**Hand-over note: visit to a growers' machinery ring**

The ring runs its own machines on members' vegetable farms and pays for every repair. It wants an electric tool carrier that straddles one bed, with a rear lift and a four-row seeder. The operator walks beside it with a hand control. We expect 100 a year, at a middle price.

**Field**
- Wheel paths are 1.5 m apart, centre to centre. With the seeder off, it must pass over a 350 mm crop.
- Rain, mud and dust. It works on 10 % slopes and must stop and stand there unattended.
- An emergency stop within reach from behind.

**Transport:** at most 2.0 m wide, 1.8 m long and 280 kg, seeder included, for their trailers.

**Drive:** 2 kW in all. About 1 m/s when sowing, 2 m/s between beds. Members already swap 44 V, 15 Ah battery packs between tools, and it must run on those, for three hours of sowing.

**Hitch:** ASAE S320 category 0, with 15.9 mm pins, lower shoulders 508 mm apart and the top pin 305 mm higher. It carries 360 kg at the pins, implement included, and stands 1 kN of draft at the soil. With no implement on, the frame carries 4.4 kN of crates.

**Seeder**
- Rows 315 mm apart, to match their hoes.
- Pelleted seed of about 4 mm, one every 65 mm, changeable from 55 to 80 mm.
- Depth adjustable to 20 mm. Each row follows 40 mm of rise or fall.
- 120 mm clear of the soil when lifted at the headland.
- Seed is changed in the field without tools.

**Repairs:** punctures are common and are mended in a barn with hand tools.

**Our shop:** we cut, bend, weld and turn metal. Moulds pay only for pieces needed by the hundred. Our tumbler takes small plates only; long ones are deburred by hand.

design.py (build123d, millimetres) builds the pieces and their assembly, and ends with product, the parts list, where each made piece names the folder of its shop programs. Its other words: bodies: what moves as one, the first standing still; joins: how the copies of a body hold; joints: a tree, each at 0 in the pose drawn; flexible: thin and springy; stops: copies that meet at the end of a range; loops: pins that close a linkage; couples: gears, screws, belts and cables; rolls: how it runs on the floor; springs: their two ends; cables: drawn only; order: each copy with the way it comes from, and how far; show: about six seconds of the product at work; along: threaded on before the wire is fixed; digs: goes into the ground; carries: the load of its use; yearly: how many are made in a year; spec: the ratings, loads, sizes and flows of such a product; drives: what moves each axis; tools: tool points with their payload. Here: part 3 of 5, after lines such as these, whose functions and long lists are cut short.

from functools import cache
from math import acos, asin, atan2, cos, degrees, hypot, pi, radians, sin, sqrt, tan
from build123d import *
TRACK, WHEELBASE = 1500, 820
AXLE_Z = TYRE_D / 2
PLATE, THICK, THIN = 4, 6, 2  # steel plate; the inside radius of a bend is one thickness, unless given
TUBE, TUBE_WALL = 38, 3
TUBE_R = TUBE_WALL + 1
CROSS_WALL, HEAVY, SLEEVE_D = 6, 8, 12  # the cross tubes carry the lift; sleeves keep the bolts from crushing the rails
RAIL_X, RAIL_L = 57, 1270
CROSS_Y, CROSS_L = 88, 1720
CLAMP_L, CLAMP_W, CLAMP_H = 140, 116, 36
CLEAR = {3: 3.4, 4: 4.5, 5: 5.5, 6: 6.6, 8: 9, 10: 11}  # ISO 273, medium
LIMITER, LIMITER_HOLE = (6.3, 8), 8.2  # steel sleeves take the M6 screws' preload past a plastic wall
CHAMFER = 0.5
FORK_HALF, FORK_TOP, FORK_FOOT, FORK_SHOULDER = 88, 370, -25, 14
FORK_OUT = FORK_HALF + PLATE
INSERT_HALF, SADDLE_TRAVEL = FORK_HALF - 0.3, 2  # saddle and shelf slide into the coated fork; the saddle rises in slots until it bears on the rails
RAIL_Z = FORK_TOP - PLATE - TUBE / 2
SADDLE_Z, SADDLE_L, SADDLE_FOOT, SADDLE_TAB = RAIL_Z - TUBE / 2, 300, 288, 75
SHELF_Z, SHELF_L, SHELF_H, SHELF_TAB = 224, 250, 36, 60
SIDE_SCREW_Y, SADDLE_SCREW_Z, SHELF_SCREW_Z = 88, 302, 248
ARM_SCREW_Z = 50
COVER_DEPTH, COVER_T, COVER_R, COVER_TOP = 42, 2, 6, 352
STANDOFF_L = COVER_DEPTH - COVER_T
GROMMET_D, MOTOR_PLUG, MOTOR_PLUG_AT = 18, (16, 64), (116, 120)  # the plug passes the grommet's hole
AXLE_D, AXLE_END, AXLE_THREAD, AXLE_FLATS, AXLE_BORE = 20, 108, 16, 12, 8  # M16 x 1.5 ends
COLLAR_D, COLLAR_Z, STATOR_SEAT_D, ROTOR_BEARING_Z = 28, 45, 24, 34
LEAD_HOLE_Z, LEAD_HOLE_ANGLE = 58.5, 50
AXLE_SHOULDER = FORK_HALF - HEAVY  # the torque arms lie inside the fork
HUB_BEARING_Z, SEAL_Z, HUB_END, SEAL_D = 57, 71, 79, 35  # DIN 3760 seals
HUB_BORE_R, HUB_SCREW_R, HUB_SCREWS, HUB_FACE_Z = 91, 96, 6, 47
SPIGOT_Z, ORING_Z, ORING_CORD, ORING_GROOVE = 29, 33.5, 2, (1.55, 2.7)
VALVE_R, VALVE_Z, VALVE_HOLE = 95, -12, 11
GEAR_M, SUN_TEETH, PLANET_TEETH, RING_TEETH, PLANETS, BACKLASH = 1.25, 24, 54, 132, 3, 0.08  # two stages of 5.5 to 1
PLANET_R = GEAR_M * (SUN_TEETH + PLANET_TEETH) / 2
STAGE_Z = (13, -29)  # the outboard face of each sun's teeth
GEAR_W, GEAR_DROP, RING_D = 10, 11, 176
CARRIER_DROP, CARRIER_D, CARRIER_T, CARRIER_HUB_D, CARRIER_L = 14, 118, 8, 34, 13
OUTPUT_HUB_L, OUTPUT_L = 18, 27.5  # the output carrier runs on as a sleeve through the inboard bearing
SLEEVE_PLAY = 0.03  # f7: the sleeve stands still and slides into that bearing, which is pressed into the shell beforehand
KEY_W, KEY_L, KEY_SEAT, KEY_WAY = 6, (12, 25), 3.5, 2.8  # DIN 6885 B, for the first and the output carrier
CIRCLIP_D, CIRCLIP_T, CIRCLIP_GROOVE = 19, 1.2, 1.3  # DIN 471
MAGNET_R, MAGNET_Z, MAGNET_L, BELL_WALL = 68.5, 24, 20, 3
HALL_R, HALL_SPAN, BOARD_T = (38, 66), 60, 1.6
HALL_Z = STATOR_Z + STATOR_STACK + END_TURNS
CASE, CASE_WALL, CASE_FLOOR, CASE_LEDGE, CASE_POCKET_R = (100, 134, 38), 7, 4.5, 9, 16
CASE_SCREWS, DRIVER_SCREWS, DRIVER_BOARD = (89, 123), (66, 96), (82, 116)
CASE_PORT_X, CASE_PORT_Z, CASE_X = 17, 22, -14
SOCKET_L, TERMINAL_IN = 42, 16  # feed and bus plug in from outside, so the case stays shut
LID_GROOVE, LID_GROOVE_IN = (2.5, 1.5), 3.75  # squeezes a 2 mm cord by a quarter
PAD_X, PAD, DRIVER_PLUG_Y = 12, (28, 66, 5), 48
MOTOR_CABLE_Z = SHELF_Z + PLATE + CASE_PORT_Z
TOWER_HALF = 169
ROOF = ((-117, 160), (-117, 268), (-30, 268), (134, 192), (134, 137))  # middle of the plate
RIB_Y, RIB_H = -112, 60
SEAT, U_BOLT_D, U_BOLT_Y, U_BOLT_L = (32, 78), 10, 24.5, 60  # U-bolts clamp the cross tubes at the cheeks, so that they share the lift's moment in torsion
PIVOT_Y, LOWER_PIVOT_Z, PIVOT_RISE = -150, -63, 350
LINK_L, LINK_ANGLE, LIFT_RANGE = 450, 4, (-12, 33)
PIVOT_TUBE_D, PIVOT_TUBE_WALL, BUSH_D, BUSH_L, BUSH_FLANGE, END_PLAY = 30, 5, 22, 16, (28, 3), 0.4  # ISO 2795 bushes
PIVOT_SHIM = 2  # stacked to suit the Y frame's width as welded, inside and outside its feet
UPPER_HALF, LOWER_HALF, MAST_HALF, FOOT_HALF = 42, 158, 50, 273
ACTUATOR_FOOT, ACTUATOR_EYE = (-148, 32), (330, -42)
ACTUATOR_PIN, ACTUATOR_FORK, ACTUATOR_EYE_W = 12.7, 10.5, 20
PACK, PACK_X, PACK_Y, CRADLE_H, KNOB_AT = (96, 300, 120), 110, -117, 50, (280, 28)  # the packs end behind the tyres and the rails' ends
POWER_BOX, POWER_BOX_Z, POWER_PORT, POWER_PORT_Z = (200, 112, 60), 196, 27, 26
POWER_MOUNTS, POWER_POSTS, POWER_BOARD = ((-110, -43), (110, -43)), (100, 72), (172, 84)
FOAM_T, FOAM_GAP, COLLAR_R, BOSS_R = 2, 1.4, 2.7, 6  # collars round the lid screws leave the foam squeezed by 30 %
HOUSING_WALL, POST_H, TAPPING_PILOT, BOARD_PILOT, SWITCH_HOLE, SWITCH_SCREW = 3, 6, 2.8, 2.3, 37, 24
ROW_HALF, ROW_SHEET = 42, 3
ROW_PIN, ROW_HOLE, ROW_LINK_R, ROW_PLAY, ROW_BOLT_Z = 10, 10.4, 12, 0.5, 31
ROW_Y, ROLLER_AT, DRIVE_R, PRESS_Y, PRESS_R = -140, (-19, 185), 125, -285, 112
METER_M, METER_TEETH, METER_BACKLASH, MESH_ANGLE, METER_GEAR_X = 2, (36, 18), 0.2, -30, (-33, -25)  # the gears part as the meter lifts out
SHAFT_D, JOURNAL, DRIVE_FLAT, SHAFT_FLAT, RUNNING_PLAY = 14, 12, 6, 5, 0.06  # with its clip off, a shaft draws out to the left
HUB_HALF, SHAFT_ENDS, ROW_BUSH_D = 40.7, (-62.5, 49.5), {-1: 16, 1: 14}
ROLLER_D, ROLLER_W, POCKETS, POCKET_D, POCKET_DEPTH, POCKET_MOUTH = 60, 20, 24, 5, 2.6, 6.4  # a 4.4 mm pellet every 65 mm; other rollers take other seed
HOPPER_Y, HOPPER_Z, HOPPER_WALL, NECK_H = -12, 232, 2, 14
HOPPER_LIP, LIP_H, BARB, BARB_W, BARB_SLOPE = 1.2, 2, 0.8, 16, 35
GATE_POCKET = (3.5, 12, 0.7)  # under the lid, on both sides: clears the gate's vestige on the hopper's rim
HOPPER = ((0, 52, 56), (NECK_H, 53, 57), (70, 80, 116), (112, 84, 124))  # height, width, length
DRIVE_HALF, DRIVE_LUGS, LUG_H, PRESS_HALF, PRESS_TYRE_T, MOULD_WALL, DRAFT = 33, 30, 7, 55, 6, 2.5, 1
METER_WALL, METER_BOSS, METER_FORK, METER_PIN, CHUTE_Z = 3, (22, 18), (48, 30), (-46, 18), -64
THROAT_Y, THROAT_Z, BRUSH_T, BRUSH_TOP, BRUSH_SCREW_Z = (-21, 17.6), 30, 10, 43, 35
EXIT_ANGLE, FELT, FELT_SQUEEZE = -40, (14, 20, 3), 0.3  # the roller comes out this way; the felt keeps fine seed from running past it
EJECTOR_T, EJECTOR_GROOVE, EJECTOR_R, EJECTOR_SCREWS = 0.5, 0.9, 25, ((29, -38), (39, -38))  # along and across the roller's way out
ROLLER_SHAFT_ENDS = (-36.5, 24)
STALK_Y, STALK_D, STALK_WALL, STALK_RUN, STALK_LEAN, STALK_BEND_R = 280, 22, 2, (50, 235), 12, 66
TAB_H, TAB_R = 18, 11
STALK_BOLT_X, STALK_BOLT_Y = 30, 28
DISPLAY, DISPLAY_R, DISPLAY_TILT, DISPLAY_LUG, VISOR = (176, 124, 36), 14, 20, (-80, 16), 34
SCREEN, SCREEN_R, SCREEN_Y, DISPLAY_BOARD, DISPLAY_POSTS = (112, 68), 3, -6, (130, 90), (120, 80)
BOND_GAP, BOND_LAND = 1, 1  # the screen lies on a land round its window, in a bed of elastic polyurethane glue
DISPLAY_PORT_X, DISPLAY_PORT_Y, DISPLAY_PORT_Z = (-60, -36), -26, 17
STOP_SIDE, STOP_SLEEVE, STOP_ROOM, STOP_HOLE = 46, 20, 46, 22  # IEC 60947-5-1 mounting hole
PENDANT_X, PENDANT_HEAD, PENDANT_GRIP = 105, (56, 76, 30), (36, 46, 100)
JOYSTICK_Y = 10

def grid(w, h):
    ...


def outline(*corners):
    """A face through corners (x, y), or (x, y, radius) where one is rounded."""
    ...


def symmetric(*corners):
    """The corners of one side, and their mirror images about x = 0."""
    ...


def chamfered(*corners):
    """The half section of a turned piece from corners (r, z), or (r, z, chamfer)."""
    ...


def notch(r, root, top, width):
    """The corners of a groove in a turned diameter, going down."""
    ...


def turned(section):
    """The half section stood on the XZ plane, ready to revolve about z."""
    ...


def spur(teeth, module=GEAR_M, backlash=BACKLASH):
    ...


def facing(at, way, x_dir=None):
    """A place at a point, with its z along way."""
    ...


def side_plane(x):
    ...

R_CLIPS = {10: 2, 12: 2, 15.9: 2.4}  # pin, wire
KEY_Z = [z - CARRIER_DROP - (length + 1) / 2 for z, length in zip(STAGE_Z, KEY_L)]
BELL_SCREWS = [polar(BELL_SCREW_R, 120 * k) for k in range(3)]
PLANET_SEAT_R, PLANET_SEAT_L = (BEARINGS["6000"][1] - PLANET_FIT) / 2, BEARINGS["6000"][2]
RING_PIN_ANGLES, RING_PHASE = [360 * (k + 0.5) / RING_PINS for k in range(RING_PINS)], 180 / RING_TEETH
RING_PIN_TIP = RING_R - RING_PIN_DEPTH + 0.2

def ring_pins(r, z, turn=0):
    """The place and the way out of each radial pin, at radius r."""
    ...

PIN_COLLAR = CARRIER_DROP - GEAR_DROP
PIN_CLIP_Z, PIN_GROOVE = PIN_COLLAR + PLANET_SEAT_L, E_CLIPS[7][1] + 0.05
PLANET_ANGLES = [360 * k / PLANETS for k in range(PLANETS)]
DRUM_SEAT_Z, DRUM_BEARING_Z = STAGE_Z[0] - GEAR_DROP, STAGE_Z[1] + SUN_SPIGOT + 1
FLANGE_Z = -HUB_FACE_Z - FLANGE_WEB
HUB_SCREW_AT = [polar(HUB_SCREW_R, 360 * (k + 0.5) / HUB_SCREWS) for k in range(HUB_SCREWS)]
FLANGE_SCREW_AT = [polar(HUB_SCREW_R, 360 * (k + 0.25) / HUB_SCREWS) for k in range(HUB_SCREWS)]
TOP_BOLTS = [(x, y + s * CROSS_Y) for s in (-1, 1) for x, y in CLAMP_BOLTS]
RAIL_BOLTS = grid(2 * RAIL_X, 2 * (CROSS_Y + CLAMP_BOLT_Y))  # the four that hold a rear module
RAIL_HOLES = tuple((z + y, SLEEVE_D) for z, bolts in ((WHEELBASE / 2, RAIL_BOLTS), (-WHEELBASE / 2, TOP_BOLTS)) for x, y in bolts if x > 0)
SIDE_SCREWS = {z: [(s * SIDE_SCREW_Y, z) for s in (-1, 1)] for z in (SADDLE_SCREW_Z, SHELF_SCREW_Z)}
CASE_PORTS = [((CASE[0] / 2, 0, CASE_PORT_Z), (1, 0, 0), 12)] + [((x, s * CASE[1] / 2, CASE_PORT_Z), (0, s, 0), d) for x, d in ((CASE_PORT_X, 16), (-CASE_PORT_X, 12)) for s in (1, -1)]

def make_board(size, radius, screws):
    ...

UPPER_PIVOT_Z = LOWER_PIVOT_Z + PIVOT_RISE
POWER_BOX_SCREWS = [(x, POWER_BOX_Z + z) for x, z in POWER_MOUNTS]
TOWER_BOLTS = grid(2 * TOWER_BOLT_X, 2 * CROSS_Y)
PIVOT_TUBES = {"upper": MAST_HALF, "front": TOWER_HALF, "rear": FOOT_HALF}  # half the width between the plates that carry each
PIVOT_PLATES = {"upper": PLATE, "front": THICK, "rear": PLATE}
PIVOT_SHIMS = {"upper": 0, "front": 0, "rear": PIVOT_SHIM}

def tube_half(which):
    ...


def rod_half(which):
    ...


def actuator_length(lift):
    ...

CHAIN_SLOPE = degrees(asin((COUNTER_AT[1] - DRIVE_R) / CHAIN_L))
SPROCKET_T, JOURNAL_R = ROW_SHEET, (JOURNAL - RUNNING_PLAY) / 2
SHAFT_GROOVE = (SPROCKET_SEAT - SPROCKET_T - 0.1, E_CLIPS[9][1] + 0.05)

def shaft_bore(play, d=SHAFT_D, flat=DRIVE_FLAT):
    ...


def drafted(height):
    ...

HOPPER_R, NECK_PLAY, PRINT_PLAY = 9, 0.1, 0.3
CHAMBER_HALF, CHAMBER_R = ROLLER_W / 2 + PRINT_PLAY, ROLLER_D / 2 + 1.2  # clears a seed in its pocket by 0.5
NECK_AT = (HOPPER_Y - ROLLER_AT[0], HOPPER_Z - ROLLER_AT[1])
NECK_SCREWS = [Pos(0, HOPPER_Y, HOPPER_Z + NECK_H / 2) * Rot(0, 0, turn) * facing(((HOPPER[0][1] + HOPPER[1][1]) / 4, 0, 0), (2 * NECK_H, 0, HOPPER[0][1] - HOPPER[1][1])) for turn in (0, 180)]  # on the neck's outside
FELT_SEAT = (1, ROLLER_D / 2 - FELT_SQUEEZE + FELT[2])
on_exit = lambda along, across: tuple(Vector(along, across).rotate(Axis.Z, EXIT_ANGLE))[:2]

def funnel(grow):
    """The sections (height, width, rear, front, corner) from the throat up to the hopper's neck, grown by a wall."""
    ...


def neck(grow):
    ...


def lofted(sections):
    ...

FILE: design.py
@cache
def make_meter():
    """Origin on the roller's axis. Its fork goes over a spacer, and a pin through its tube locks it."""
    r, half, eye, arms = CHAMBER_R + METER_WALL, CHAMBER_HALF + METER_WALL, ROW_PIN / 2 + METER_WALL, ROW_PIN + 9
    (pin_y, pin_z), rear, fork = METER_PIN, THROAT_Y[0] - METER_WALL, Location(METER_FORK, MESH_ANGLE)
    outer, inner = funnel(METER_WALL) + neck(METER_WALL)[1:], (funnel(0), neck(NECK_PLAY))
    with BuildPart() as meter:
        with BuildSketch(Plane.YZ):
            add(outline((-r, CHUTE_Z), (14, CHUTE_Z, 4), (r, -10, 30), (r, NECK_AT[1]), (rear, NECK_AT[1]), (rear, pin_z + eye - 1, 2), (pin_y, pin_z + eye - 1), (pin_y, pin_z - eye + 1), (-r, 2, 6)))
            with Locations(fork * Pos(-7.5, 0)):
                RectangleRounded(29, arms, 2)
            with Locations(fork * Pos(10, 0)):
                SlotCenterToCenter(20, ROW_HOLE, mode=Mode.SUBTRACT)
            with Locations(fork * Pos(10, 0)):  # lead-in
                RegularPolygon(9.5, 4, mode=Mode.SUBTRACT)
        extrude(amount=half, both=True)
        add(lofted(outer))
        with Locations(Plane.YZ):
            Cylinder(METER_BOSS[0] / 2, 2 * METER_BOSS[1])
            with Locations(METER_PIN):
                Cylinder(eye, 2 * (ROW_HALF - ROW_PLAY))
        with BuildSketch(Plane.YZ):  # chamber, throat, chute and the roller's way out
            Circle(CHAMBER_R)
            Polygon((THROAT_Y[0], 0), (THROAT_Y[1], 0), (THROAT_Y[1], THROAT_Z), (THROAT_Y[0], THROAT_Z), align=None)
            Polygon((-CHAMBER_R, 0), (-CHAMBER_R, CHUTE_Z), (r, CHUTE_Z), (r, 0), align=None)
            Polygon(*(on_exit(*p) for p in ((FELT_SEAT[0] - FELT[0] / 2, 0), (r, 0), (r, FELT_SEAT[1]), (FELT_SEAT[0] - FELT[0] / 2, FELT_SEAT[1]))), align=None)
        extrude(amount=CHAMBER_HALF, both=True, mode=Mode.SUBTRACT)
        for sections in inner:
            add(lofted(sections), mode=Mode.SUBTRACT)
        with BuildSketch(side_plane(-EJECTOR_T / 2)):  # the ejector's seat
            SlotCenterPoint(sum((Vector(on_exit(*at)) for at in EJECTOR_SCREWS), Vector()) / 2, on_exit(*EJECTOR_SCREWS[0]), 11)
        extrude(amount=-CHAMBER_HALF)
        for at in EJECTOR_SCREWS:
            with Locations(side_plane(-EJECTOR_T / 2)), Locations(on_exit(*at)):
                Hole(BOARD_PILOT / 2, 11)
                Cylinder(3.5, 2 * half, align=(Align.CENTER, Align.CENTER, Align.MIN), mode=Mode.SUBTRACT)  # for the driver
        for side, d in ((-1, SHAFT_D), (1, JOURNAL)):
            with Locations(facing((side * METER_BOSS[1], 0, 0), (side, 0, 0))):
                CounterSinkHole((d + PRINT_PLAY) / 2, d / 2 + 0.6, METER_BOSS[1], 90)
            with Locations(facing((side * (ROW_HALF - ROW_PLAY), *METER_PIN), (side, 0, 0))):
                CounterSinkHole((ROW_PIN + PRINT_PLAY) / 2, ROW_PIN / 2 + 1, ROW_HALF, 90)
        with Locations(*[Pos(0, -ROLLER_AT[0], -ROLLER_AT[1]) * at * Pos(0, 0, 2 * METER_WALL) for at in NECK_SCREWS]):
            Hole(CLEAR[5] / 2, 2 * METER_WALL + 1)
        with BuildSketch(Plane.XZ.offset(-THROAT_Y[0])):  # the brush is set in this slot
            with Locations((0, BRUSH_SCREW_Z)):
                SlotCenterToCenter(3, CLEAR[4], rotation=90)
        extrude(amount=METER_WALL, mode=Mode.SUBTRACT)
    return meter.part


GEAR_SEAT = -METER_BOSS[1] - PRINT_PLAY
GEAR_GROOVE = (METER_GEAR_X[0] - 0.1, SHAFT_GROOVE[1])
ROLLER_CLIP_X = METER_BOSS[1] + PRINT_PLAY + R_CLIPS[JOURNAL] / 2
ROLLER_SHAFT_SECTION = chamfered(
    (0, ROLLER_SHAFT_ENDS[1]), (JOURNAL_R, ROLLER_SHAFT_ENDS[1], 1), (JOURNAL_R, ROLLER_W / 2), (SHAFT_D / 2, ROLLER_W / 2, CHAMFER), (SHAFT_D / 2, GEAR_SEAT, 0.3), (JOURNAL_R, GEAR_SEAT),
    *notch(JOURNAL_R, 9 / 2, *GEAR_GROOVE), (JOURNAL_R, ROLLER_SHAFT_ENDS[0], CHAMFER), (0, ROLLER_SHAFT_ENDS[0]))
ROLLER_FLAT_START = -CHAMBER_HALF


@cache
def make_roller_shaft():
    """With its R-clip off, it draws out by the gear, and the roller drops free."""
    with BuildPart() as shaft:
        revolve(turned(ROLLER_SHAFT_SECTION), Axis.Z)
        with Locations((0, DRIVE_FLAT, ROLLER_FLAT_START)):  # drives the roller
            Box(SHAFT_D, 5, 50, align=(Align.CENTER, Align.MIN, Align.MIN), mode=Mode.SUBTRACT)
        with Locations((0, SHAFT_FLAT, GEAR_SEAT)):  # driven by the gear
            Box(JOURNAL, 5, 50, align=(Align.CENTER, Align.MIN, Align.MAX), mode=Mode.SUBTRACT)
        with Locations(Plane.XZ), Locations((0, ROLLER_CLIP_X)):
            Hole(R_CLIPS[JOURNAL] / 2 + 0.25)
    return shaft.part


@cache
def make_meter_gear():
    with BuildPart() as gear:
        extrude(Pos(0, 0, METER_GEAR_X[0]) * spur(METER_TEETH[0], METER_M, METER_BACKLASH), amount=METER_GEAR_X[1] - METER_GEAR_X[0], dir=(0, 0, 1))
        with BuildSketch(Plane.XY.offset(METER_GEAR_X[1])):
            Circle(METER_BOSS[0] / 2)
        extrude(amount=GEAR_SEAT - METER_GEAR_X[1])
        extrude(shaft_bore(0.1, JOURNAL, SHAFT_FLAT), amount=ROW_HALF, both=True, mode=Mode.SUBTRACT)
    return gear.part


@cache
def make_meter_pinion():
    """Its sleeve runs from bush to bush; a gap between its teeth faces the gear."""
    phase = MESH_ANGLE + 180 + CHAIN_SLOPE + 180 / METER_TEETH[1]
    with BuildPart() as pinion:
        extrude(Location((0, 0, METER_GEAR_X[0]), phase) * spur(METER_TEETH[1], METER_M, METER_BACKLASH), amount=METER_GEAR_X[1] - METER_GEAR_X[0], dir=(0, 0, 1))
        Cylinder(SHAFT_D / 2 + METER_WALL, 2 * HUB_HALF)
        extrude(shaft_bore(0.12), amount=ROW_HALF, both=True, mode=Mode.SUBTRACT)
    return pinion.part


ROLLER_SECTION = chamfered((JOURNAL / 2, ROLLER_W / 2), (ROLLER_D / 2, ROLLER_W / 2, CHAMFER), *notch(ROLLER_D / 2, EJECTOR_R, EJECTOR_GROOVE / 2, EJECTOR_GROOVE), (ROLLER_D / 2, -ROLLER_W / 2, CHAMFER), (JOURNAL / 2, -ROLLER_W / 2))
ROLLER_PLAY = 0.05


@cache
def make_seed_roller():
    r, point = POCKET_D / 2, POCKET_D / 2 / tan(radians(59))
    with BuildPart() as pocket:  # a drill's point for a round bottom
        revolve(turned([(0, 1), (POCKET_MOUTH / 2 + 1, 1), (r, r - POCKET_MOUTH / 2), (r, -POCKET_DEPTH), (0, -POCKET_DEPTH - point)]), Axis.Z)
    with BuildPart() as roller:
        revolve(turned(ROLLER_SECTION), Axis.Z)
        extrude(shaft_bore(ROLLER_PLAY), amount=ROLLER_W, both=True, mode=Mode.SUBTRACT)
        with PolarLocations(ROLLER_D / 2, POCKETS), Locations(Rot(0, 90, 0)):
            add(pocket.part, mode=Mode.SUBTRACT)
    return roller.part


@cache
def make_brush():
    """Origin on the roller's axis."""
    with BuildPart() as brush:
        with BuildSketch(Plane.YZ):
            with Locations((THROAT_Y[0], BRUSH_TOP)):
                Rectangle(BRUSH_T, ROLLER_D / 2, align=(Align.MIN, Align.MAX))
            Circle(ROLLER_D / 2 + 0.1, mode=Mode.SUBTRACT)
        extrude(amount=ROLLER_W / 2, both=True)
        with Locations(facing((0, THROAT_Y[0], BRUSH_SCREW_Z), (0, -1, 0))):
            Hole(4 / 2)
    return brush.part


@cache
def make_felt():
    with BuildPart() as felt:
        Box(*FELT, align=(Align.CENTER, Align.CENTER, Align.MIN))
    return felt.part


@cache
def make_ejector():
    """Origin on the roller's axis, x along the roller's way out; its tip lies in the groove."""
    top, end, low = -EJECTOR_R - 0.5, EJECTOR_SCREWS[1][0] + 6, EJECTOR_SCREWS[1][1] - 6
    with BuildPart() as ejector:
        with BuildSketch():
            add(outline((-9, top, 0.3), (20, low, 4), (end, low, 3), (end, top, 3)))
        extrude(amount=EJECTOR_T)
        with Locations(*EJECTOR_SCREWS):
            Hole(CLEAR[3] / 2)
    return ejector.part


@cache
def hopper_body(inset):
    with BuildPart() as body:
        for z, w, l in HOPPER:
            with BuildSketch(Plane.XY.offset(z)):
                RectangleRounded(w - 2 * inset, l - 2 * inset, HOPPER_R - inset)
        loft(ruled=True)
    return body.part


@cache
def hopper_shell():
    """The hopper as moulded, with a lip for the lid's barbs."""
    top, w, l = HOPPER[-1]
    with BuildPart() as shell:
        for z, grow in ((top - LIP_H - (HOPPER_LIP + 0.5) * tan(radians(BARB_SLOPE)), -0.5), (top - LIP_H, HOPPER_LIP - drafted(LIP_H)), (top, HOPPER_LIP)):
            with BuildSketch(Plane.XY.offset(z)):
                RectangleRounded(w + 2 * grow, l + 2 * grow, HOPPER_R + grow)
        loft(ruled=True)
        add(hopper_body(0))
        add(hopper_body(HOPPER_WALL), mode=Mode.SUBTRACT)
    return shell.part


@cache
def make_hopper():
    with BuildPart() as hopper:
        add(hopper_shell())
        with Locations(*[Pos(0, -HOPPER_Y, -HOPPER_Z) * at for at in NECK_SCREWS]):
            Hole(CLEAR[5] / 2, 2 * HOPPER_WALL)
    return hopper.part


LID_SKIRT, LID_PLAY, LIP_Y = 8, 0.15, HOPPER[-1][2] / 2 + HOPPER_LIP
BARB_Z = -LIP_H - (BARB + 0.25) * tan(radians(BARB_SLOPE))


@cache
def lid_body(inset):
    """Origin on the hopper's rim."""
    _, w, l = HOPPER[-1]
    with BuildPart() as body:
        for z in (-LID_SKIRT, HOPPER_WALL - inset):
            grow = HOPPER_LIP + LID_PLAY + HOPPER_WALL - inset - drafted(z)
            with BuildSketch(Plane.XY.offset(z)):
                RectangleRounded(w + 2 * grow, l + 2 * grow, HOPPER_R + grow)
        loft(ruled=True)
        if not inset:
            fillet(body.edges().group_by(Axis.Z)[-1], 2)
    return body.part


@cache
def lid_windows(bottom):
    """The steel that forms the barbs comes down through these."""
    with BuildPart() as windows:
        with BuildSketch(Plane.XY.offset(bottom)):
            with GridLocations(0, 2 * (LIP_Y - BARB + 5), 1, 2):
                Rectangle(BARB_W + 2, 10)
        extrude(amount=8, taper=-2 * DRAFT)
    return windows.part


@cache
def gate_pockets():
    with BuildPart() as pockets:
        with BuildSketch():
            with GridLocations(HOPPER[-1][1] + 2 * (HOPPER_LIP + LID_PLAY) - GATE_POCKET[0], 0, 2, 1):
                Rectangle(*GATE_POCKET[:2])
        extrude(amount=GATE_POCKET[2], taper=DRAFT)
    return pockets.part


@cache
def make_hopper_lid():
    with BuildPart() as lid:
        add(lid_body(0))
        add(lid_body(HOPPER_WALL), mode=Mode.SUBTRACT)
        add(gate_pockets(), mode=Mode.SUBTRACT)
        for end in (-1, 1):  # a long ramp leads each barb on, a steep one holds it
            with BuildSketch(Plane.YZ):
                add(outline(*[(end * (LIP_Y + y), z) for y, z in ((1, 0.5 - LID_SKIRT), (0.5, 0.5 - LID_SKIRT), (-BARB, BARB_Z), (0.25, -LIP_H), (1, -LIP_H))][::-end]))
        extrude(amount=BARB_W / 2, both=True)
        add(lid_windows(-LIP_H), mode=Mode.SUBTRACT)
    return lid.part


# ---------------------------------------------------------------- controls and supply
def lid_screws(size, inset, along, across):
    """So many screws along each edge of a lid."""
    return tuple(((size[0] - 2 * inset) * (i / (along - 1) - 0.5), (size[1] - 2 * inset) * (j / (across - 1) - 0.5))
                 for i in range(along) for j in range(across) if i in (0, along - 1) or j in (0, across - 1))


@cache
def room(w, l, r, screws):
    """The inside of a printed box, between the bosses of its lid screws."""
    with BuildSketch(mode=Mode.PRIVATE) as inside:
        RectangleRounded(w - 2 * HOUSING_WALL, l - 2 * HOUSING_WALL, r - HOUSING_WALL)
        with Locations(*screws):
            Circle(BOSS_R, mode=Mode.SUBTRACT)
        for amount in (-1, 1):  # rounds the nooks beside the bosses
            offset(amount=amount)
    return inside.sketch


@cache
def foam_seat(w, l, r, screws):
    """All of a box's top but the collars round its lid screws."""
    with BuildSketch(mode=Mode.PRIVATE) as seat:
        RectangleRounded(w, l, r)
        with Locations(*screws):
            Circle(COLLAR_R, mode=Mode.SUBTRACT)
    return seat.sketch


@cache
def make_foam_gasket(rim):
    with BuildPart() as gasket:
        with BuildSketch():
            add(foam_seat(*rim))
            add(room(*rim), mode=Mode.SUBTRACT)
        extrude(amount=FOAM_T)
    return gasket.part


POWER_PORTS = [((s * POWER_BOX[0] / 2, k * POWER_PORT, POWER_PORT_Z), (s, 0, 0), d) for s in (-1, 1) for k, d in ((1, 16), (0, 16), (-1, 12))]
HOUSING_R, PORT_PLAY = 8, 0.2
POWER_SCREWS = lid_screws(POWER_BOX, 7, 3, 2)
POWER_RIM = (*POWER_BOX[:2], HOUSING_R, POWER_SCREWS)


@cache
def make_power_box():
    with BuildPart() as box:
        with BuildSketch():
            RectangleRounded(*POWER_BOX[:2], HOUSING_R)
        extrude(amount=POWER_BOX[2])
        with BuildSketch():  # two ears keep the mounting screws outside the seal
            with Locations((0, POWER_MOUNTS[1][1])):
                SlotCenterToCenter(2 * POWER_MOUNTS[1][0], 20)
        extrude(amount=HEAVY)
        with BuildSketch(Plane.XY.offset(HOUSING_WALL)):
            add(room(*POWER_RIM))
        extrude(amount=POWER_BOX[2], mode=Mode.SUBTRACT)
        extrude(Pos(0, 0, POWER_BOX[2]) * foam_seat(*POWER_RIM), amount=FOAM_GAP, dir=(0, 0, -1), mode=Mode.SUBTRACT)
        with Locations(*grid(*POWER_POSTS)):
            Cylinder(4, HOUSING_WALL + POST_H + 2, align=(Align.CENTER, Align.CENTER, Align.MIN))
        with Locations((0, 0, HOUSING_WALL + POST_H + 2)), Locations(*grid(*POWER_POSTS)):
            Hole(BOARD_PILOT / 2, 9)
        with Locations((0, 0, POWER_BOX[2])), Locations(*POWER_SCREWS):
            Hole(TAPPING_PILOT / 2, 13)
        with Locations(*POWER_MOUNTS):
            Hole(LIMITER_HOLE / 2)
        for at, way, d in POWER_PORTS:
            with Locations(facing(at, way)):
                Hole(d / 2 + PORT_PLAY, HOUSING_WALL + 1)
    return box.part


@cache
def make_power_lid():
    with BuildPart() as lid:
        with BuildSketch():
            RectangleRounded(*POWER_BOX[:2], HOUSING_R)
        extrude(amount=HOUSING_WALL)
        with GridLocations(2 * SWITCH_SCREW, 0, 2, 1):
            Cylinder(4, 10, align=(Align.CENTER, Align.CENTER, Align.MAX))
            with Locations((0, 0, HOUSING_WALL)):
                Hole(TAPPING_PILOT / 2, 11)
        Hole(SWITCH_HOLE / 2)
        with Locations(*POWER_SCREWS):
            Hole(2)
    return lid.part


def make_power_board():
    return make_board(POWER_BOARD, 3, POWER_POSTS)


@cache
def make_main_switch():
    with BuildPart() as switch:
        with BuildSketch():
            RectangleRounded(2 * SWITCH_SCREW + 12, 50, 8)
        extrude(amount=3)
        Cylinder(SWITCH_HOLE / 2 - 0.5, 18, align=(Align.CENTER, Align.CENTER, Align.MAX))
        Cylinder(17, 10, align=(Align.CENTER, Align.CENTER, Align.MIN))
        Box(10, 40, 22, align=(Align.CENTER, Align.CENTER, Align.MIN))
        with GridLocations(2 * SWITCH_SCREW, 0, 2, 1):
            Hole(2)
    return switch.part


STALK_BOLTS = grid(2 * STALK_BOLT_X, 2 * STALK_BOLT_Y)
STALK_TOP = Location((0, STALK_BEND_R * (cos(radians(STALK_LEAN)) - 1), STALK_RUN[0] + STALK_BEND_R * sin(radians(STALK_LEAN))), (STALK_LEAN, 0, 0)) * Pos(0, 0, STALK_RUN[1])


@cache
def make_stalk():
    with BuildPart() as stalk:
        with BuildLine(Plane.YZ):
            foot = Line((0, 0), (0, STALK_RUN[0]))
            JernArc((0, STALK_RUN[0]), (0, 1), STALK_BEND_R, STALK_LEAN)
            PolarLine((STALK_BEND_R * (cos(radians(STALK_LEAN)) - 1), foot.length + STALK_BEND_R * sin(radians(STALK_LEAN))), STALK_RUN[1], 90 + STALK_LEAN)
        with BuildSketch():
            Circle(STALK_D / 2)
            Circle(STALK_D / 2 - STALK_WALL, mode=Mode.SUBTRACT)
        sweep()
    return stalk.part


@cache
def make_stalk_foot():
    with BuildPart() as foot:
        with BuildSketch():
            RectangleRounded(CLAMP_L, 84, 8)
        extrude(amount=THICK)
        Hole(STALK_D / 2 + 0.15)
        with Locations(*STALK_BOLTS):
            Hole(CLEAR[8] / 2)
    return foot.part


@cache
def make_holster():
    """Backs the stalk's clamp under the rails, and holds the pendant in its fork."""
    with BuildPart() as holster:
        with BuildSketch():
            add(outline((-CLAMP_L / 2, -42, 8), (PENDANT_X + PENDANT_HEAD[0] / 2, -42, 8), (PENDANT_X + PENDANT_HEAD[0] / 2, 42, 8), (-CLAMP_L / 2, 42, 8)))
            with Locations((PENDANT_X, 0)):
                RectangleRounded(PENDANT_GRIP[0] + 1, PENDANT_GRIP[1] + 1, 10, mode=Mode.SUBTRACT)
                Rectangle(50, 12, align=(Align.MIN, Align.CENTER), mode=Mode.SUBTRACT)
        extrude(amount=THICK)
        with Locations(*STALK_BOLTS):
            Hole(CLEAR[8] / 2)
    return holster.part


@cache
def make_stalk_tab():
    with BuildPart() as tab:
        with BuildSketch():
            add(outline(*symmetric((TAB_R, TAB_H + TAB_R, TAB_R - 1), (TAB_R, 0))))
        extrude(amount=THICK)
        with Locations((0, TAB_H)):
            Hole(CLEAR[8] / 2)
    return tab.part


DISPLAY_PORTS = [((x, -DISPLAY[1] / 2, DISPLAY_PORT_Z), (0, -1, 0), 12) for x in DISPLAY_PORT_X] + [((DISPLAY[0] / 2, DISPLAY_PORT_Y, DISPLAY_PORT_Z), (1, 0, 0), 12)]
DISPLAY_SCREWS, LUG_T, LCD = lid_screws(DISPLAY, 7.5, 3, 3), 16, (124, 80, 6)
DISPLAY_RIM = (*DISPLAY[:2], DISPLAY_R, DISPLAY_SCREWS)

@cache
def make_display_housing():
    """Origin in the middle of its open back, z toward the operator."""
    w, h, depth = DISPLAY
    with BuildPart() as housing:
        with BuildSketch():
            RectangleRounded(w, h, DISPLAY_R)
        extrude(amount=depth + VISOR)
        with BuildSketch(Plane.XY.offset(depth)):  # the visor
            RectangleRounded(w - 2 * HOUSING_WALL, h - 2 * HOUSING_WALL, DISPLAY_R - HOUSING_WALL)
        extrude(amount=VISOR, mode=Mode.SUBTRACT)
        with BuildSketch(Plane.YZ):
            Polygon((-h, depth), (-h / 2 + DISPLAY_R, depth), (h / 2 - 2 * DISPLAY_R, depth + VISOR), (-h, depth + VISOR), align=None)
        extrude(amount=w, both=True, mode=Mode.SUBTRACT)
        with BuildSketch():
            add(room(*DISPLAY_RIM))
        extrude(amount=depth - HOUSING_WALL, mode=Mode.SUBTRACT)
        with Locations((THICK / 2 + LUG_T / 2, -h / 2, 0)):  # backs the lug
            Box(60, 11, depth - 1, align=(Align.CENTER, Align.MIN, Align.MIN))
        extrude(foam_seat(*DISPLAY_RIM), amount=FOAM_GAP, dir=(0, 0, 1), mode=Mode.SUBTRACT)
        with BuildSketch():
            with Locations((0, SCREEN_Y)):
                RectangleRounded(*SCREEN, SCREEN_R)
        extrude(amount=depth, mode=Mode.SUBTRACT)
        with BuildSketch(Plane.XY.offset(depth - HOUSING_WALL)):  # the glue's bed
            with Locations((0, SCREEN_Y)):
                Rectangle(*(size + 2 * BOND_GAP for size in LCD[:2]))
                RectangleRounded(*(size + 2 * BOND_LAND for size in SCREEN), SCREEN_R + BOND_LAND, mode=Mode.SUBTRACT)
        extrude(amount=BOND_GAP, mode=Mode.SUBTRACT)
        with BuildSketch(side_plane(THICK / 2)):  # the lug that is clamped to the stalk
            add(outline((-h / 2, 0), (-h / 2, 2 * DISPLAY_LUG[1]), (DISPLAY_LUG[0] - TAB_R, DISPLAY_LUG[1] + TAB_R, 9), (DISPLAY_LUG[0] - TAB_R, DISPLAY_LUG[1] - TAB_R, 9)))
            with Locations(DISPLAY_LUG):
                Circle(CLEAR[8] / 2, mode=Mode.SUBTRACT)
        extrude(amount=LUG_T)
        with Locations(*DISPLAY_SCREWS):
            Hole(TAPPING_PILOT / 2, 13)
        for at, way, d in DISPLAY_PORTS:
            with Locations(facing(at, way)):
                Hole(d / 2 + PORT_PLAY, HOUSING_WALL + 1)
    return housing.part


@cache
def make_display_back():
    with BuildPart() as back:
        with BuildSketch():
            RectangleRounded(*DISPLAY[:2], DISPLAY_R)
        extrude(amount=-HOUSING_WALL)
        with Locations(*grid(*DISPLAY_POSTS)):
            Cylinder(4, POST_H + 1, align=(Align.CENTER, Align.CENTER, Align.MIN))
        with Locations((0, 0, POST_H + 1)), Locations(*grid(*DISPLAY_POSTS)):
            Hole(BOARD_PILOT / 2, 8.6)
        with Locations(*DISPLAY_SCREWS):
            Hole(2)
    return back.part


def make_display_board():
    return make_board(DISPLAY_BOARD, 3, DISPLAY_POSTS)


@cache
def make_screen():
    with BuildPart() as screen:
        Box(*LCD, align=(Align.CENTER, Align.CENTER, Align.MAX))
    return screen.part


STOP_PORT = ((0, -STOP_SIDE / 2, 11), (0, -1, 0), 12)


@cache
def make_stop_housing():
    """Slips over a rail's end; origin on that end."""
    with BuildPart() as housing:
        with BuildSketch(Plane.XY.offset(-STOP_SLEEVE)):
            RectangleRounded(STOP_SIDE, STOP_SIDE, 7)
        extrude(amount=STOP_SLEEVE + STOP_ROOM)
        fillet(housing.edges().group_by(Axis.Z)[-1], 3)
        with Locations(Plane.XZ), Locations((0, -STOP_SLEEVE / 2)):
            Hole(CLEAR[5] / 2)
        with BuildSketch():
            RectangleRounded(TUBE + 0.5, TUBE + 0.5, TUBE_R)
        extrude(amount=-STOP_SLEEVE, mode=Mode.SUBTRACT)
        with BuildSketch():
            RectangleRounded(TUBE - 3, STOP_SIDE - 2 * HOUSING_WALL, TUBE_R)
        extrude(amount=STOP_ROOM - HOUSING_WALL, mode=Mode.SUBTRACT)
        Hole(STOP_HOLE / 2 + PORT_PLAY)
        with Locations(facing(*STOP_PORT[:2])):
            Hole(STOP_PORT[2] / 2 + PORT_PLAY, HOUSING_WALL + 1)
    return housing.part


@cache
def make_stop_button():
    with BuildPart() as button:
        revolve(turned([(0, -24), (9, -24), (9, -12), (STOP_HOLE / 2, -12), (STOP_HOLE / 2, 0), (14.5, 0), (14.5, 10), (11, 10), (11, 14), (20, 14, 1), (20, 23, 5), (0, 26)]), Axis.Z)
    return button.part


PENDANT_SCREWS = lid_screws(PENDANT_HEAD, 6.5, 2, 2)
PENDANT_RIM = (*PENDANT_HEAD[:2], 10, PENDANT_SCREWS)
PENDANT_PORT = ((0, 0, -PENDANT_GRIP[2]), (0, 0, -1), 12)


@cache
def make_pendant_shell():
    """Origin under its head."""
    with BuildPart() as shell:
        for (w, l, height), way in ((PENDANT_HEAD, 1), (PENDANT_GRIP, -1)):
            with BuildSketch():
                RectangleRounded(w, l, 10)
            extrude(amount=way * height)
        fillet(shell.edges().group_by(Axis.Z)[0], 5)
        with BuildSketch(Plane.XY.offset(HOUSING_WALL)):
            add(room(*PENDANT_RIM))
        extrude(amount=PENDANT_HEAD[2], mode=Mode.SUBTRACT)
        extrude(Pos(0, 0, PENDANT_HEAD[2]) * foam_seat(*PENDANT_RIM), amount=FOAM_GAP, dir=(0, 0, -1), mode=Mode.SUBTRACT)
        with BuildSketch(Plane.XY.offset(HOUSING_WALL)):
            RectangleRounded(PENDANT_GRIP[0] - 2 * HOUSING_WALL, PENDANT_GRIP[1] - 2 * HOUSING_WALL, 7)
        extrude(amount=-PENDANT_GRIP[2], mode=Mode.SUBTRACT)
        Hole(PENDANT_PORT[2] / 2 + PORT_PLAY)
        with Locations((0, 0, PENDANT_HEAD[2])), Locations(*PENDANT_SCREWS):
            Hole(TAPPING_PILOT / 2, 13)
    return shell.part


@cache
def make_pendant_lid():
    with BuildPart() as lid:
        with BuildSketch():
            RectangleRounded(*PENDANT_HEAD[:2], 10)
        extrude(amount=HOUSING_WALL)
        with Locations((0, JOYSTICK_Y)):
            Hole(STOP_HOLE / 2 + PORT_PLAY)
        with Locations(*PENDANT_SCREWS):
            Hole(2)
    return lid.part


@cache
def make_joystick():
    with BuildPart() as joystick:
        revolve(turned([(0, -22), (9, -22), (9, -12), (STOP_HOLE / 2, -12), (STOP_HOLE / 2, 0), (14, 0), (14, 3), (4, 9), (4, 12), (9, 13, 1), (9, 17, 1.5), (0, 16)]), Axis.Z)
    return joystick.part


# ---------------------------------------------------------------- where each copy sits, what holds it, and how it goes in
places, bodies, joins, joints, loops, couples, stops, springs, drives, cables, floor_wheels = {}, {"frame": []}, [], [], [], [], [], [], [], [], []
X, Y, Z = Vector(1, 0, 0), Vector(0, 1, 0), Vector(0, 0, 1)
RAISE = (-1, 0, 0)  # turning about it rolls a wheel forward and raises a trailing link
FLIP, ON_SIDE, FROM_REAR = Rot(180, 0, 0), Plane.YZ.location, Plane.XZ.location


def fit(piece, at, body="frame"):
    """Places a copy, and gives its name."""
    places.setdefault(piece, []).append(at)
    name = f"{piece}-{len(places[piece])}"
    bodies.setdefault(body, []).append(name)
    return name


def place_of(name):
    piece, _, number = name.rpartition("-")
    return places[piece][int(number) - 1]


def point(at, p=(0, 0, 0)):
    return [round(v, 4) for v in (at * Pos(*p)).position]


def heading(at, way):
    return [round(v, 5) for v in (at * Pos(*way)).position - at.position]


def put(names, *moves, at=None):
    """A step of assembly. The moves lead from its place outward, in the frame at or else in the copy's own."""
    names = [names] if isinstance(names, str) else list(names)
    moves = [heading(at or place_of(names[0]), move) for move in moves]
    if len(moves) == 1:
        return {"put": names, "from": [round(v, 5) for v in Vector(moves[0]).normalized()], "travel": round(Vector(moves[0]).length, 1)}
    return {"put": names, "path": moves} if moves else {"put": names}


def group(name, steps, *moves, at=Location()):
    """What is built aside, and then put in as one."""
    return [{"group": name, "steps": steps}, put("@" + name, *moves, at=at)]


def screws(piece, at, points, way=Z, body="frame", travel=70):
    """Like fasteners side by side, and their step."""
    return put([fit(piece, at * facing(p, way), body) for p in points], Z * travel)


def join(how, one, *others):
    joins.extend([one, other, how] for other in others)


def hinge(name, on, at, **more):
    joints.append({"name": name, "type": "hinge", "on": on, "moves": name, "at": point(at), "axis": RAISE, **more})


def clinched(sheet, at, points, way, body="frame", d=6):
    """Self-clinching nuts, pressed into a sheet from the side that way points to; gives their step."""
    nuts = [fit(f"Clinch nut M{d}", at * facing(p, way), body) for p in points]
    join("press", sheet, *nuts)
    return put(nuts, Z * 15)


def clinched_inside(sheet, at, half, points, body="frame"):
    """The same in both flanges of a channel, half from its middle."""
    return [clinched(sheet, at, [(s * half, y, z) for y, z in points], X * -s, body) for s in (-1, 1)]


def tied(piece, tube, *spots):
    ties = [fit(piece, at) for at in spots]
    join("tie", tube, *ties)
    return {"put": ties, "in_place": "tied"}


def bearing(size, at, shaft, shaft_body, housing, housing_body, play=0):
    rings = [fit(f"Bearing {size} inner ring", at, shaft_body), fit(f"Bearing {size} outer ring", at, housing_body)]
    if not play:
        join("press", shaft, rings[0])  # the shaft stands still, so this ring is a push fit that is located endways
    join("press", housing, rings[1])
    return rings


def clip(groove, at, body="frame"):
    return put(fit(f"E-clip {groove}", at, body), X * -25)


def cable(d, *corners, at=Location(), ends_on=None):
    """A cable along straight runs, bent at each corner to a little over three diameters."""
    points = [Vector(*c) for c in corners]
    ways = [(b - a).normalized() for a, b in zip(points, points[1:])]
    marks = [(points[0], ways[0])]
    for p, a, b in zip(points[1:], ways, ways[1:]):
        lead = 3.15 * d * tan(radians(a.get_angle(b)) / 2)
        marks += [(p - a * lead, a), (p + b * lead, b)]
    marks.append((points[-1], ways[-1]))
    through = [["frame", point(at, p), heading(at, way)] for k, (p, way) in enumerate(marks) if k == 0 or (p - marks[k - 1][0]).length > 1]
    cables.append({"d": d, "finish": "black rubber", "through": through + ([ends_on] if ends_on else [])})


MOTOR_CABLE, POWER_CABLE, BUS_CABLE, POWER_LEAD, LEAD = 6, 9, 6, 5, 2.5
BESIDE_TUBE, CABLE_RISE = TUBE / 2 + 5, 6  # where the two cables are tied along a tube


def gear_stage(tag, hub, k, sun, sun_body, ring, ring_body):
    """Three planets on fixed pins between a sun and a ring. Gives the carrier, and the steps that put them on the axle."""
    z = STAGE_Z[k]
    carrier = fit(("Carrier", "Output carrier")[k], hub * Pos(0, 0, z - CARRIER_DROP))
    circlip = fit("Circlip", hub * Pos(0, 0, z - CARRIER_DROP) * Rot(0, 0, 90))
    keys = [fit(("Key", "Output key")[k], hub * facing((s * (AXLE_D / 2 - KEY_SEAT), 0, KEY_Z[k]), X * s, Z)) for s in (1, -1)[:k + 1]]
    shim = fit(("Shim", "Output shim")[k], hub * Pos(0, 0, z - CARRIER_DROP - (CARRIER_L, OUTPUT_HUB_L)[k] - 1))  # chosen to leave the hub 0.1 of end play
    washer = fit("Thrust washer", hub * Pos(0, 0, z - CARRIER_DROP + CIRCLIP_T))
    steps, planets = [put(carrier)], []
    for n, angle in enumerate(PLANET_ANGLES):
        body, at = f"{tag} planet {k + 1}{'abc'[n]}", hub * Rot(0, 0, angle) * Pos(PLANET_R, 0, z - CARRIER_DROP)
        pin = fit("Planet pin", at)
        planet = fit("Planet gear", at * Pos(0, 0, PIN_COLLAR) * Rot(0, 0, 180 / PLANET_TEETH), body)
        join("press", carrier, pin)
        pin_steps = [put(pin), put(bearing("6000", at * Pos(0, 0, PIN_COLLAR), pin, "frame", planet, body), Z * 30), clip(7, at * Pos(0, 0, PIN_CLIP_Z) * Rot(0, 0, 180)), put(planet, Z * -30)]
        steps += group(body + " set", pin_steps, Z * 30, at=hub)
        hinge(body, "frame", at * Pos(0, 0, PIN_COLLAR + PLANET_SEAT_L / 2))
        couples.append({"follows": body, "drive": ring_body, "ratio": RING_TEETH / PLANET_TEETH, "between": [planet, ring]})
        planets.append((planet, body))
    couples.append({"follows": sun_body, "drive": planets[0][1], "ratio": -PLANET_TEETH / SUN_TEETH, "between": [sun, planets[0][0]]})
    return carrier, [put(washer, Z * -120), put(circlip, X * -40), *(put(key, Z * 120) for key in keys), *group(f"{tag} carrier {k + 1}", steps, Z * -160, at=hub), put(shim, Z * -120)]


def hub_motor(tag, hub):
    """Gives the steps that build one driven wheel."""
    wheel, drum_body, rotor = f"{tag} wheel", f"{tag} drum", f"{tag} rotor"
    on = lambda z: hub * Pos(0, 0, z)
    axle, stator, hall = fit("Axle", hub), fit("Stator", hub), fit("Hall board", on(HALL_Z) * Rot(0, 0, 180))
    bell, rotor_hub, magnets = fit("Rotor bell", on(STAGE_Z[0]), rotor), fit("Rotor hub", on(STAGE_Z[0]), rotor), fit("Magnet ring", on(MAGNET_Z), rotor)
    drum, shell, cover = fit("Ring drum", hub, drum_body), fit("Hub shell", hub, wheel), fit("Hub cover", hub, wheel)
    suns = [fit("Sun gear", on(z), body) for z, body in zip(STAGE_Z, (rotor, drum_body))]
    rings = [fit("Ring gear", on(z - GEAR_DROP) * Rot(0, 0, RING_PHASE), body) for z, body in zip(STAGE_Z, (drum_body, wheel))]
    seals = [fit("Shaft seal", side * Pos(0, 0, SEAL_Z + 1), wheel) for side in (hub * FLIP, hub)]
    tyre = fit("Tyre", Pos(hub.position) * Rot(0, 90, 0), wheel)  # the lugs point the same way on both sides
    bung = fit("Cable seal", on(AXLE_END - 12))
    drum_pins, shell_pins = ([fit(piece, hub * facing(*pin), body) for pin in ring_pins(RING_PIN_TIP, z - GEAR_DROP + GEAR_W / 2)]
                             for piece, z, body in zip(("Spring pin", "Dowel"), STAGE_Z, (drum_body, wheel)))
    join("press", axle, stator, bung)
    join("glue", stator, hall)
    join("glue", bell, magnets)
    join("press", rotor_hub, suns[0])
    join("press", drum, suns[1], rings[0], *drum_pins)
    join("press", shell, rings[1], seals[0], tyre, *shell_pins)
    join("press", cover, seals[1])
    for body, z in ((wheel, 0), (drum_body, DRUM_BEARING_Z + 3), (rotor, ROTOR_BEARING_Z - 7)):
        hinge(body, "frame", on(z))
    drives.append({"joint": wheel, "by": [stator, magnets], "rated": 45, "peak": 140, "speed": 690})
    floor_wheels.append([wheel, tyre])
    rotor_steps = [put(rotor_hub), *(put(bearing("6804", on(ROTOR_BEARING_Z - 7 * k), axle, "frame", rotor_hub, rotor), Z * 40) for k in (2, 1)), put(suns[0], Z * -30), put(bell, Z * -60),
                   screws("Screw M3x8 countersunk", on(STAGE_Z[0]), BELL_SCREWS, -Z, rotor), put(magnets, Z * 40)]
    drum_steps = [put(drum), put(bearing("6804", on(DRUM_BEARING_Z), axle, "frame", drum, drum_body), Z * 50), put(suns[1], Z * -30), put(rings[0], Z * 30), *(put(pin, Z * 10) for pin in drum_pins)]
    _, first_stage = gear_stage(tag, hub, 0, suns[0], rotor, rings[0], drum_body)
    output, second_stage = gear_stage(tag, hub, 1, suns[1], drum_body, rings[1], wheel)
    shell_steps = [put(shell), put(bearing("6906", on(-SEAL_Z), output, "frame", shell, wheel, SLEEVE_PLAY), Z * 130), put(seals[0], Z * 30), put(rings[1], Z * 100), *(put(pin, Z * 20) for pin in shell_pins)]
    cover_steps = [put(cover), put(bearing("6204", on(HUB_BEARING_Z), axle, "frame", cover, wheel), Z * -60), put(seals[1], Z * 30), put(fit("O-ring", on(ORING_Z), wheel), Z * -20)]
    cable(LEAD, (-36, 0, HALL_Z + 3), (-41, 0, HALL_Z + 3), at=hub)
    return [put(axle), put(stator, Z * -180), put(hall, Z * 80), *group(f"{tag} rotor set", rotor_steps, Z * -180, at=hub), *first_stage, *group(f"{tag} drum set", drum_steps, Z * -150, at=hub), *second_stage,
            *group(f"{tag} shell", shell_steps, Z * -190, at=hub), *group(f"{tag} cover", cover_steps, Z * 100, at=hub), screws("Screw M5x20", on(HUB_FACE_Z), HUB_SCREW_AT, body=wheel), put(bung, Z * 20),
            put(tyre, Z * -170, at=hub), put(fit("Rim flange", hub, wheel), Z * -80), screws("Screw M5x20", on(FLANGE_Z), FLANGE_SCREW_AT, -Z, wheel), screws("Tyre valve", on(-HUB_FACE_Z), [(VALVE_R, 0)], -Z, wheel)]


def fitting(piece, at, port):
    return put(fit(piece, at * facing(port[0], port[1])), Z * 40)


def locked(pieces, at, ports):
    """Glands or sockets through a printed wall, each with its lock nut."""
    steps = []
    for piece, (p, way, d) in zip(pieces, ports):
        inside = at * facing(Vector(p) - Vector(way) * HOUSING_WALL, -Vector(way), X if way[2] else Z)
        steps += [fitting(piece, at, (p, way)), put(fit(f"Gland nut M{d}", inside), Z * 10)]
    return steps


def controller(at, blank=(), last_on_bus=()):
    """Gives the steps that fill a motor controller and screw it down."""
    case, pad = fit("Controller case", at), fit("Thermal pad", at * Pos(PAD_X, 0, CASE_FLOOR))
    join("glue", case, pad)
    steps = [put(case, Z * 60), put(pad, Z * 60), put(fit("Driver board", at * Pos(0, 0, CASE_LEDGE)), Z * 60), screws("Screw M3x6", at * Pos(0, 0, CASE_LEDGE + BOARD_T), grid(*DRIVER_SCREWS))]
    steps.append(fitting("Gland M12", at, CASE_PORTS[0]))
    for port in CASE_PORTS[1:]:
        (x, y, z), (_, side, _), d = port
        steps.append(fitting(("Blind plug" if side in blank else "Power socket") if d == 16 else "Bus terminator" if side in last_on_bus else "Bus socket", at, port))
        if d == 12:
            cable(LEAD, (x, y - side * 8, z), (x, side * DRIVER_PLUG_Y, z), (x, side * DRIVER_PLUG_Y, CASE_LEDGE + 3), at=at)
        elif side not in blank:
            cable(POWER_LEAD, (x, y - side * 8, z), (x, y - side * TERMINAL_IN, z), at=at)
    top = at * Pos(0, 0, CASE[2])
    seal = fit("Controller seal", top * Pos(0, 0, ORING_CORD / 2 - LID_GROOVE[1]))
    return steps + [put(seal, Z * 30), put(fit("Controller lid", top), Z * 30), screws("Screw M4x45", top * Pos(0, 0, ROW_SHEET), grid(*CASE_SCREWS))]


def wheel_module(tag, at, **ends):
    """Gives the steps that build a fork with its controller and wheel, those that put its saddle under the rails, and those for its cover."""
    sides = (at, at * Rot(0, 0, 180))
    plates = [fit("Outer fork plate", sides[0]), fit("Inner fork plate", sides[1])]
    grommets = [fit("Grommet", side * facing((FORK_OUT, 0, z), X)) for side, z in zip(sides, (MOTOR_CABLE_Z, SADDLE_SCREW_Z))]
    join("weld", *plates)  # butt weld, ground flush
    for plate, grommet in zip(plates, grommets):
        join("snap", plate, grommet)
    saddle, shelf = fit("Rail saddle", at * Pos(0, 0, SADDLE_Z)), fit("Shelf", at * Pos(0, 0, SHELF_Z))
    face = lambda side, x=0: side * side_plane(FORK_OUT + x).location
    nuts = lambda sheet, z: clinched_inside(sheet, at, INSERT_HALF - PLATE, SIDE_SCREWS[z])
    arms = [put(fit("Torque arm", side * side_plane(AXLE_SHOULDER).location), Z * 40) for side in sides]
    saddle_steps = [put(saddle), *nuts(saddle, SADDLE_SCREW_Z), clinched(saddle, at, [(x, y, SADDLE_Z - PLATE) for x, y in TOP_BOLTS], -Z, d=8)]
    saddle_steps = [*group(f"{tag} saddle", saddle_steps, Z * -SADDLE_TRAVEL, Y * (400 if at.position.Y else -400)), *(screws("Screw M6x12 button", face(side), SIDE_SCREWS[SADDLE_SCREW_Z]) for side in sides),
                    put(grommets[1], Z * 20)]
    steps = [put(plates[0]), put(plates[1], X * 50), put(grommets[0], Z * 20),
             *group(f"{tag} shelf", [put(shelf), *nuts(shelf, SHELF_SCREW_Z), *controller(at * Pos(CASE_X, 0, SHELF_Z + PLATE), **ends)], Z * -280, at=at),
             screws("Standoff", face(at), SIDE_SCREWS[SHELF_SCREW_Z]), screws("Screw M6x12 button", face(sides[1]), SIDE_SCREWS[SHELF_SCREW_Z]),
             *group(f"{tag} hub", [*hub_motor(tag, at * Rot(0, 90, 0)), *arms], Z * -260, at=at)]
    for side in sides:
        steps += [screws("Screw M6x12 button", face(side), [(0, ARM_SCREW_Z)]), screws("Axle nut", face(side), [(0, 0)])]
    loop_x, lead_x, (plug_x, plug_z) = FORK_OUT + STANDOFF_L - 4.5, HALL_Z - 0.5, MOTOR_PLUG_AT
    cable(MOTOR_CABLE, (lead_x, 0, 28), (lead_x, 0, (LEAD_HOLE_Z - lead_x) * tan(radians(LEAD_HOLE_ANGLE))), (LEAD_HOLE_Z, 0, 0), (loop_x, 0, 0), (loop_x, 0, 50), (plug_x, 0, plug_z - 20),
          (plug_x, 0, plug_z + 10), at=at)
    cable(MOTOR_CABLE, (plug_x, 0, plug_z + MOTOR_PLUG[1] - 10), (plug_x, 0, MOTOR_CABLE_Z), (CASE_X + CASE[0] / 2 - TERMINAL_IN, 0, MOTOR_CABLE_Z), at=at)
    plug = fit("Motor plug", at * Pos(plug_x, 0, plug_z))
    holder = fit("Plug clip", at * Pos(plug_x, 0, plug_z + MOTOR_PLUG[1] / 2))
    join("glue", plates[0], holder)
    join("snap", holder, plug)
    cover_steps = [put(fit("Cable cover", face(at)), Z * 60), screws("Screw M6x10 button", face(at, COVER_DEPTH), SIDE_SCREWS[SHELF_SCREW_Z])]
    return steps + [put(holder, X * 40), put(plug, X * 40)], saddle_steps, cover_steps


def plugged(tube, length, kind, ends=(1, -1)):
    plugs = [fit(f"{kind} plug", place_of(tube) * facing((0, 0, s * length / 2), Z * s, X), next(b for b in bodies if tube in bodies[b])) for s in ends]
    join("press", tube, *plugs)
    return [put(plug, Z * 30) for plug in plugs]


TOP_Z = AXLE_Z + FORK_TOP


def vehicle_side(s):
    """Two modules on two rails. Gives its steps, and those that clamp the cross tubes on it and close its covers."""
    name = "left" if s < 0 else "right"
    rear, front = (Location((s * TRACK / 2, y, AXLE_Z), (0, 0, 90 - 90 * s)) for y in (0, WHEELBASE))
    rear_steps, rear_saddle, rear_cover = wheel_module(f"rear {name}", rear, blank=[-s], last_on_bus=[1] * (s < 0))
    front_steps, front_saddle, front_cover = wheel_module(f"front {name}", front)
    rails = [fit("Stop rail" if s == k == 1 else "Side rail", Location((s * (TRACK / 2 + k * RAIL_X), WHEELBASE / 2, AXLE_Z + RAIL_Z), (90, 0, 0))) for k in (-1, 1)]
    steps = group(f"rear {name} module", rear_steps)
    for rail in rails:
        sleeves = [fit("Rail sleeve", place_of(rail) * facing((0, -TUBE / 2, z), Y)) for z, _ in RAIL_HOLES]
        join("press", rail, *sleeves)
        steps += group(f"{rail} set", [put(rail), put(sleeves, Z * 50)], Y * RAIL_L)
    steps += [*group(f"front {name} module", front_steps, Y * 450), *rear_saddle, *front_saddle, screws("Bolt M8x55", rear * Pos(0, 0, FORK_TOP), RAIL_BOLTS),
              *plugged(rails[0], RAIL_L, "Rail"), *plugged(rails[1], RAIL_L, "Rail", (-1,) if s > 0 else (1, -1)),
              tied("Cable tie", rails[0], place_of(rails[0]) * Rot(0, 90 - 90 * s, 0))]
    top = front * Pos(0, 0, FORK_TOP + TUBE)
    clamps = [fit("Tube clamp", top * Pos(0, s * k * CROSS_Y, 0)) for k in (-1, 1)]
    for d, x, between, z in ((POWER_CABLE, CASE_X + CASE_PORT_X, 4, RAIL_Z + CABLE_RISE), (BUS_CABLE, CASE_X - CASE_PORT_X, -14, RAIL_Z - CABLE_RISE)):
        run = [(x, CASE[1] / 2 + SOCKET_L, MOTOR_CABLE_Z), (x, 170, MOTOR_CABLE_Z), (between, 215, z), (between, 330, z), (BESIDE_TUBE - RAIL_X, 385, z)]
        cable(d, *[(s * (TRACK / 2 + x), y, AXLE_Z + z) for x, y, z in run + [(x, WHEELBASE - y, z) for x, y, z in reversed(run)]])
    return steps, [put(clamps, Z * 50), screws("Bolt M8x100", top * Pos(0, 0, THICK), TOP_BOLTS, travel=130), *rear_cover, *front_cover]


def bushed_tube(which, at, link, body):
    """A pivot tube welded through a link; gives the step for the tube and those for its bushes."""
    tube = fit(f"{which.capitalize()} pivot tube", at * ON_SIDE, body)
    bushes = [fit("Pivot bush", at * facing((s * tube_half(which), 0, 0), X * s), body) for s in (-1, 1)]
    join("weld", link, tube)  # fillet welds outside both flanges
    join("press", tube, *bushes)
    return put(tube, Z * 600), [put(bush, Z * 30) for bush in bushes]


def pivot_rod(which, at, body):
    rod = fit(f"{which.capitalize()} pivot rod", at * ON_SIDE, body)
    shims = lambda x: [fit("Pivot shim", at * facing((s * x, 0, 0), X * s), body) for s in (-1, 1) if PIVOT_SHIMS[which]]
    return [*(put(shim, Z * -60, at=at) for shim in shims(PIVOT_TUBES[which] - PIVOT_SHIM)), put(rod, Z * (2 * rod_half(which) + 30)), *(put(shim, Z * 20) for shim in shims(PIVOT_TUBES[which] + PIVOT_PLATES[which])),
            *(clip(12, at * facing((s * rod_half(which), 0, 0), X * s, -Y if which == "upper" else Y), body) for s in (-1, 1))]


def pinned(piece, at, half, groove, body, play=END_PLAY):
    """A clevis pin along x, and its clip."""
    pin = fit(piece, at * facing((half, 0, 0), X), body)
    return [put(pin, Z * (2 * half + 12)), clip(groove, at * facing((-half - play, 0, 0), -X, Y), body)]


def r_clipped(d, at, body, turn=0):
    """An R-clip in the cross hole of a pin; gives its step."""
    return put(fit(f"R-clip {round(d)}", at * Rot(0, 0, turn), body), X * -3 * d)


def locked_by(piece, at, d, grip, body):
    """A pin that is drawn by hand; gives its step and that of its clip."""
    pin = fit(piece, at, body)
    return put(pin, Z * (grip + 15)), r_clipped(d, at * Pos(0, 0, -grip - R_CLIPS[d] / 2), body)


def on_side(at, x, y=0, z=0):
    return at * Pos(x, y, z) * ON_SIDE


def pair(piece, at, inside, t, y=0, z=0, body="frame"):
    """Two flat plates, left and right, with inside between each and the middle."""
    return [fit(piece, on_side(at, x, y, z), body) for x in (-inside - t, inside)]


def tower(at):
    """Gives the steps that weld the tower and bolt it on the cross tubes."""
    cheeks, deck, rib, roof = pair("Cheek", at, TOWER_HALF, THICK), fit("Deck", at), fit("Deck rib", at * Pos(0, RIB_Y, 0) * FROM_REAR), fit("Roof", at)
    pivot_lugs, deck_lugs = pair("Pivot lug", at, MAST_HALF, PLATE, PIVOT_Y, UPPER_PIVOT_Z), pair("Deck lug", at, ACTUATOR_FORK, THICK, *ACTUATOR_FOOT)
    cradles = [fit("Cradle", at * Pos(s * PACK_X, PACK_Y, PLATE)) for s in (-1, 1)]
    join("weld", deck, *cheeks, *deck_lugs, *cradles)  # MAG fillet welds
    join("weld", roof, *cheeks, *pivot_lugs)
    join("weld", rib, deck, *cheeks)
    seats_at = [at * Rot(0, 0, turn) * Pos(TOWER_HALF + THICK + SEAT[0] / 2, k * CROSS_Y, 0) for turn in (180, 0) for k in (-1, 1)]
    seats = [fit("Tube seat", place) for place in seats_at]
    for cheek, its in zip(cheeks, (seats[:2], seats[2:])):
        join("weld", cheek, *its)
    roof_steps = [put(roof), clinched(roof, at, [(x, ROOF[-1][0] - PLATE / 2, z) for x, z in POWER_BOX_SCREWS], -Y), put(pivot_lugs, Y * -150, at=at)]
    tubes = [fit("Cross tube", at * Pos(0, k * CROSS_Y, -TUBE / 2) * ON_SIDE) for k in (-1, 1)]
    return [put(deck), put(rib, Y * -30), put(deck_lugs, Z * 60, at=at), put(cheeks[0], Z * -40), put(cheeks[1], Z * 40), *(put(seat, X * 40) for seat in seats), put(cradles, Z * 300),
            *group("roof", roof_steps, Z * 200), put(tubes, Z * 1100), screws("Bolt M8x55", at * Pos(0, 0, PLATE), TOWER_BOLTS, travel=66),
            put([fit("Lock nut M8", at * facing((x, y, -TUBE), -Z)) for x, y in TOWER_BOLTS], Z * 150), put([fit("U-bolt", place * Pos(0, 0, -TUBE)) for place in seats_at], Z * -80),
            *(screws("Lock nut M10", place, [(0, s * U_BOLT_Y, THICK) for s in (-1, 1)], travel=30) for place in seats_at), *(step for tube in tubes for step in plugged(tube, CROSS_L, "Cross tube"))]


STROKE = tuple(round(actuator_length(end) - actuator_length(0), 1) for end in LIFT_RANGE)
CLEAR_STROKE = 55  # the row units hang clear of the ground
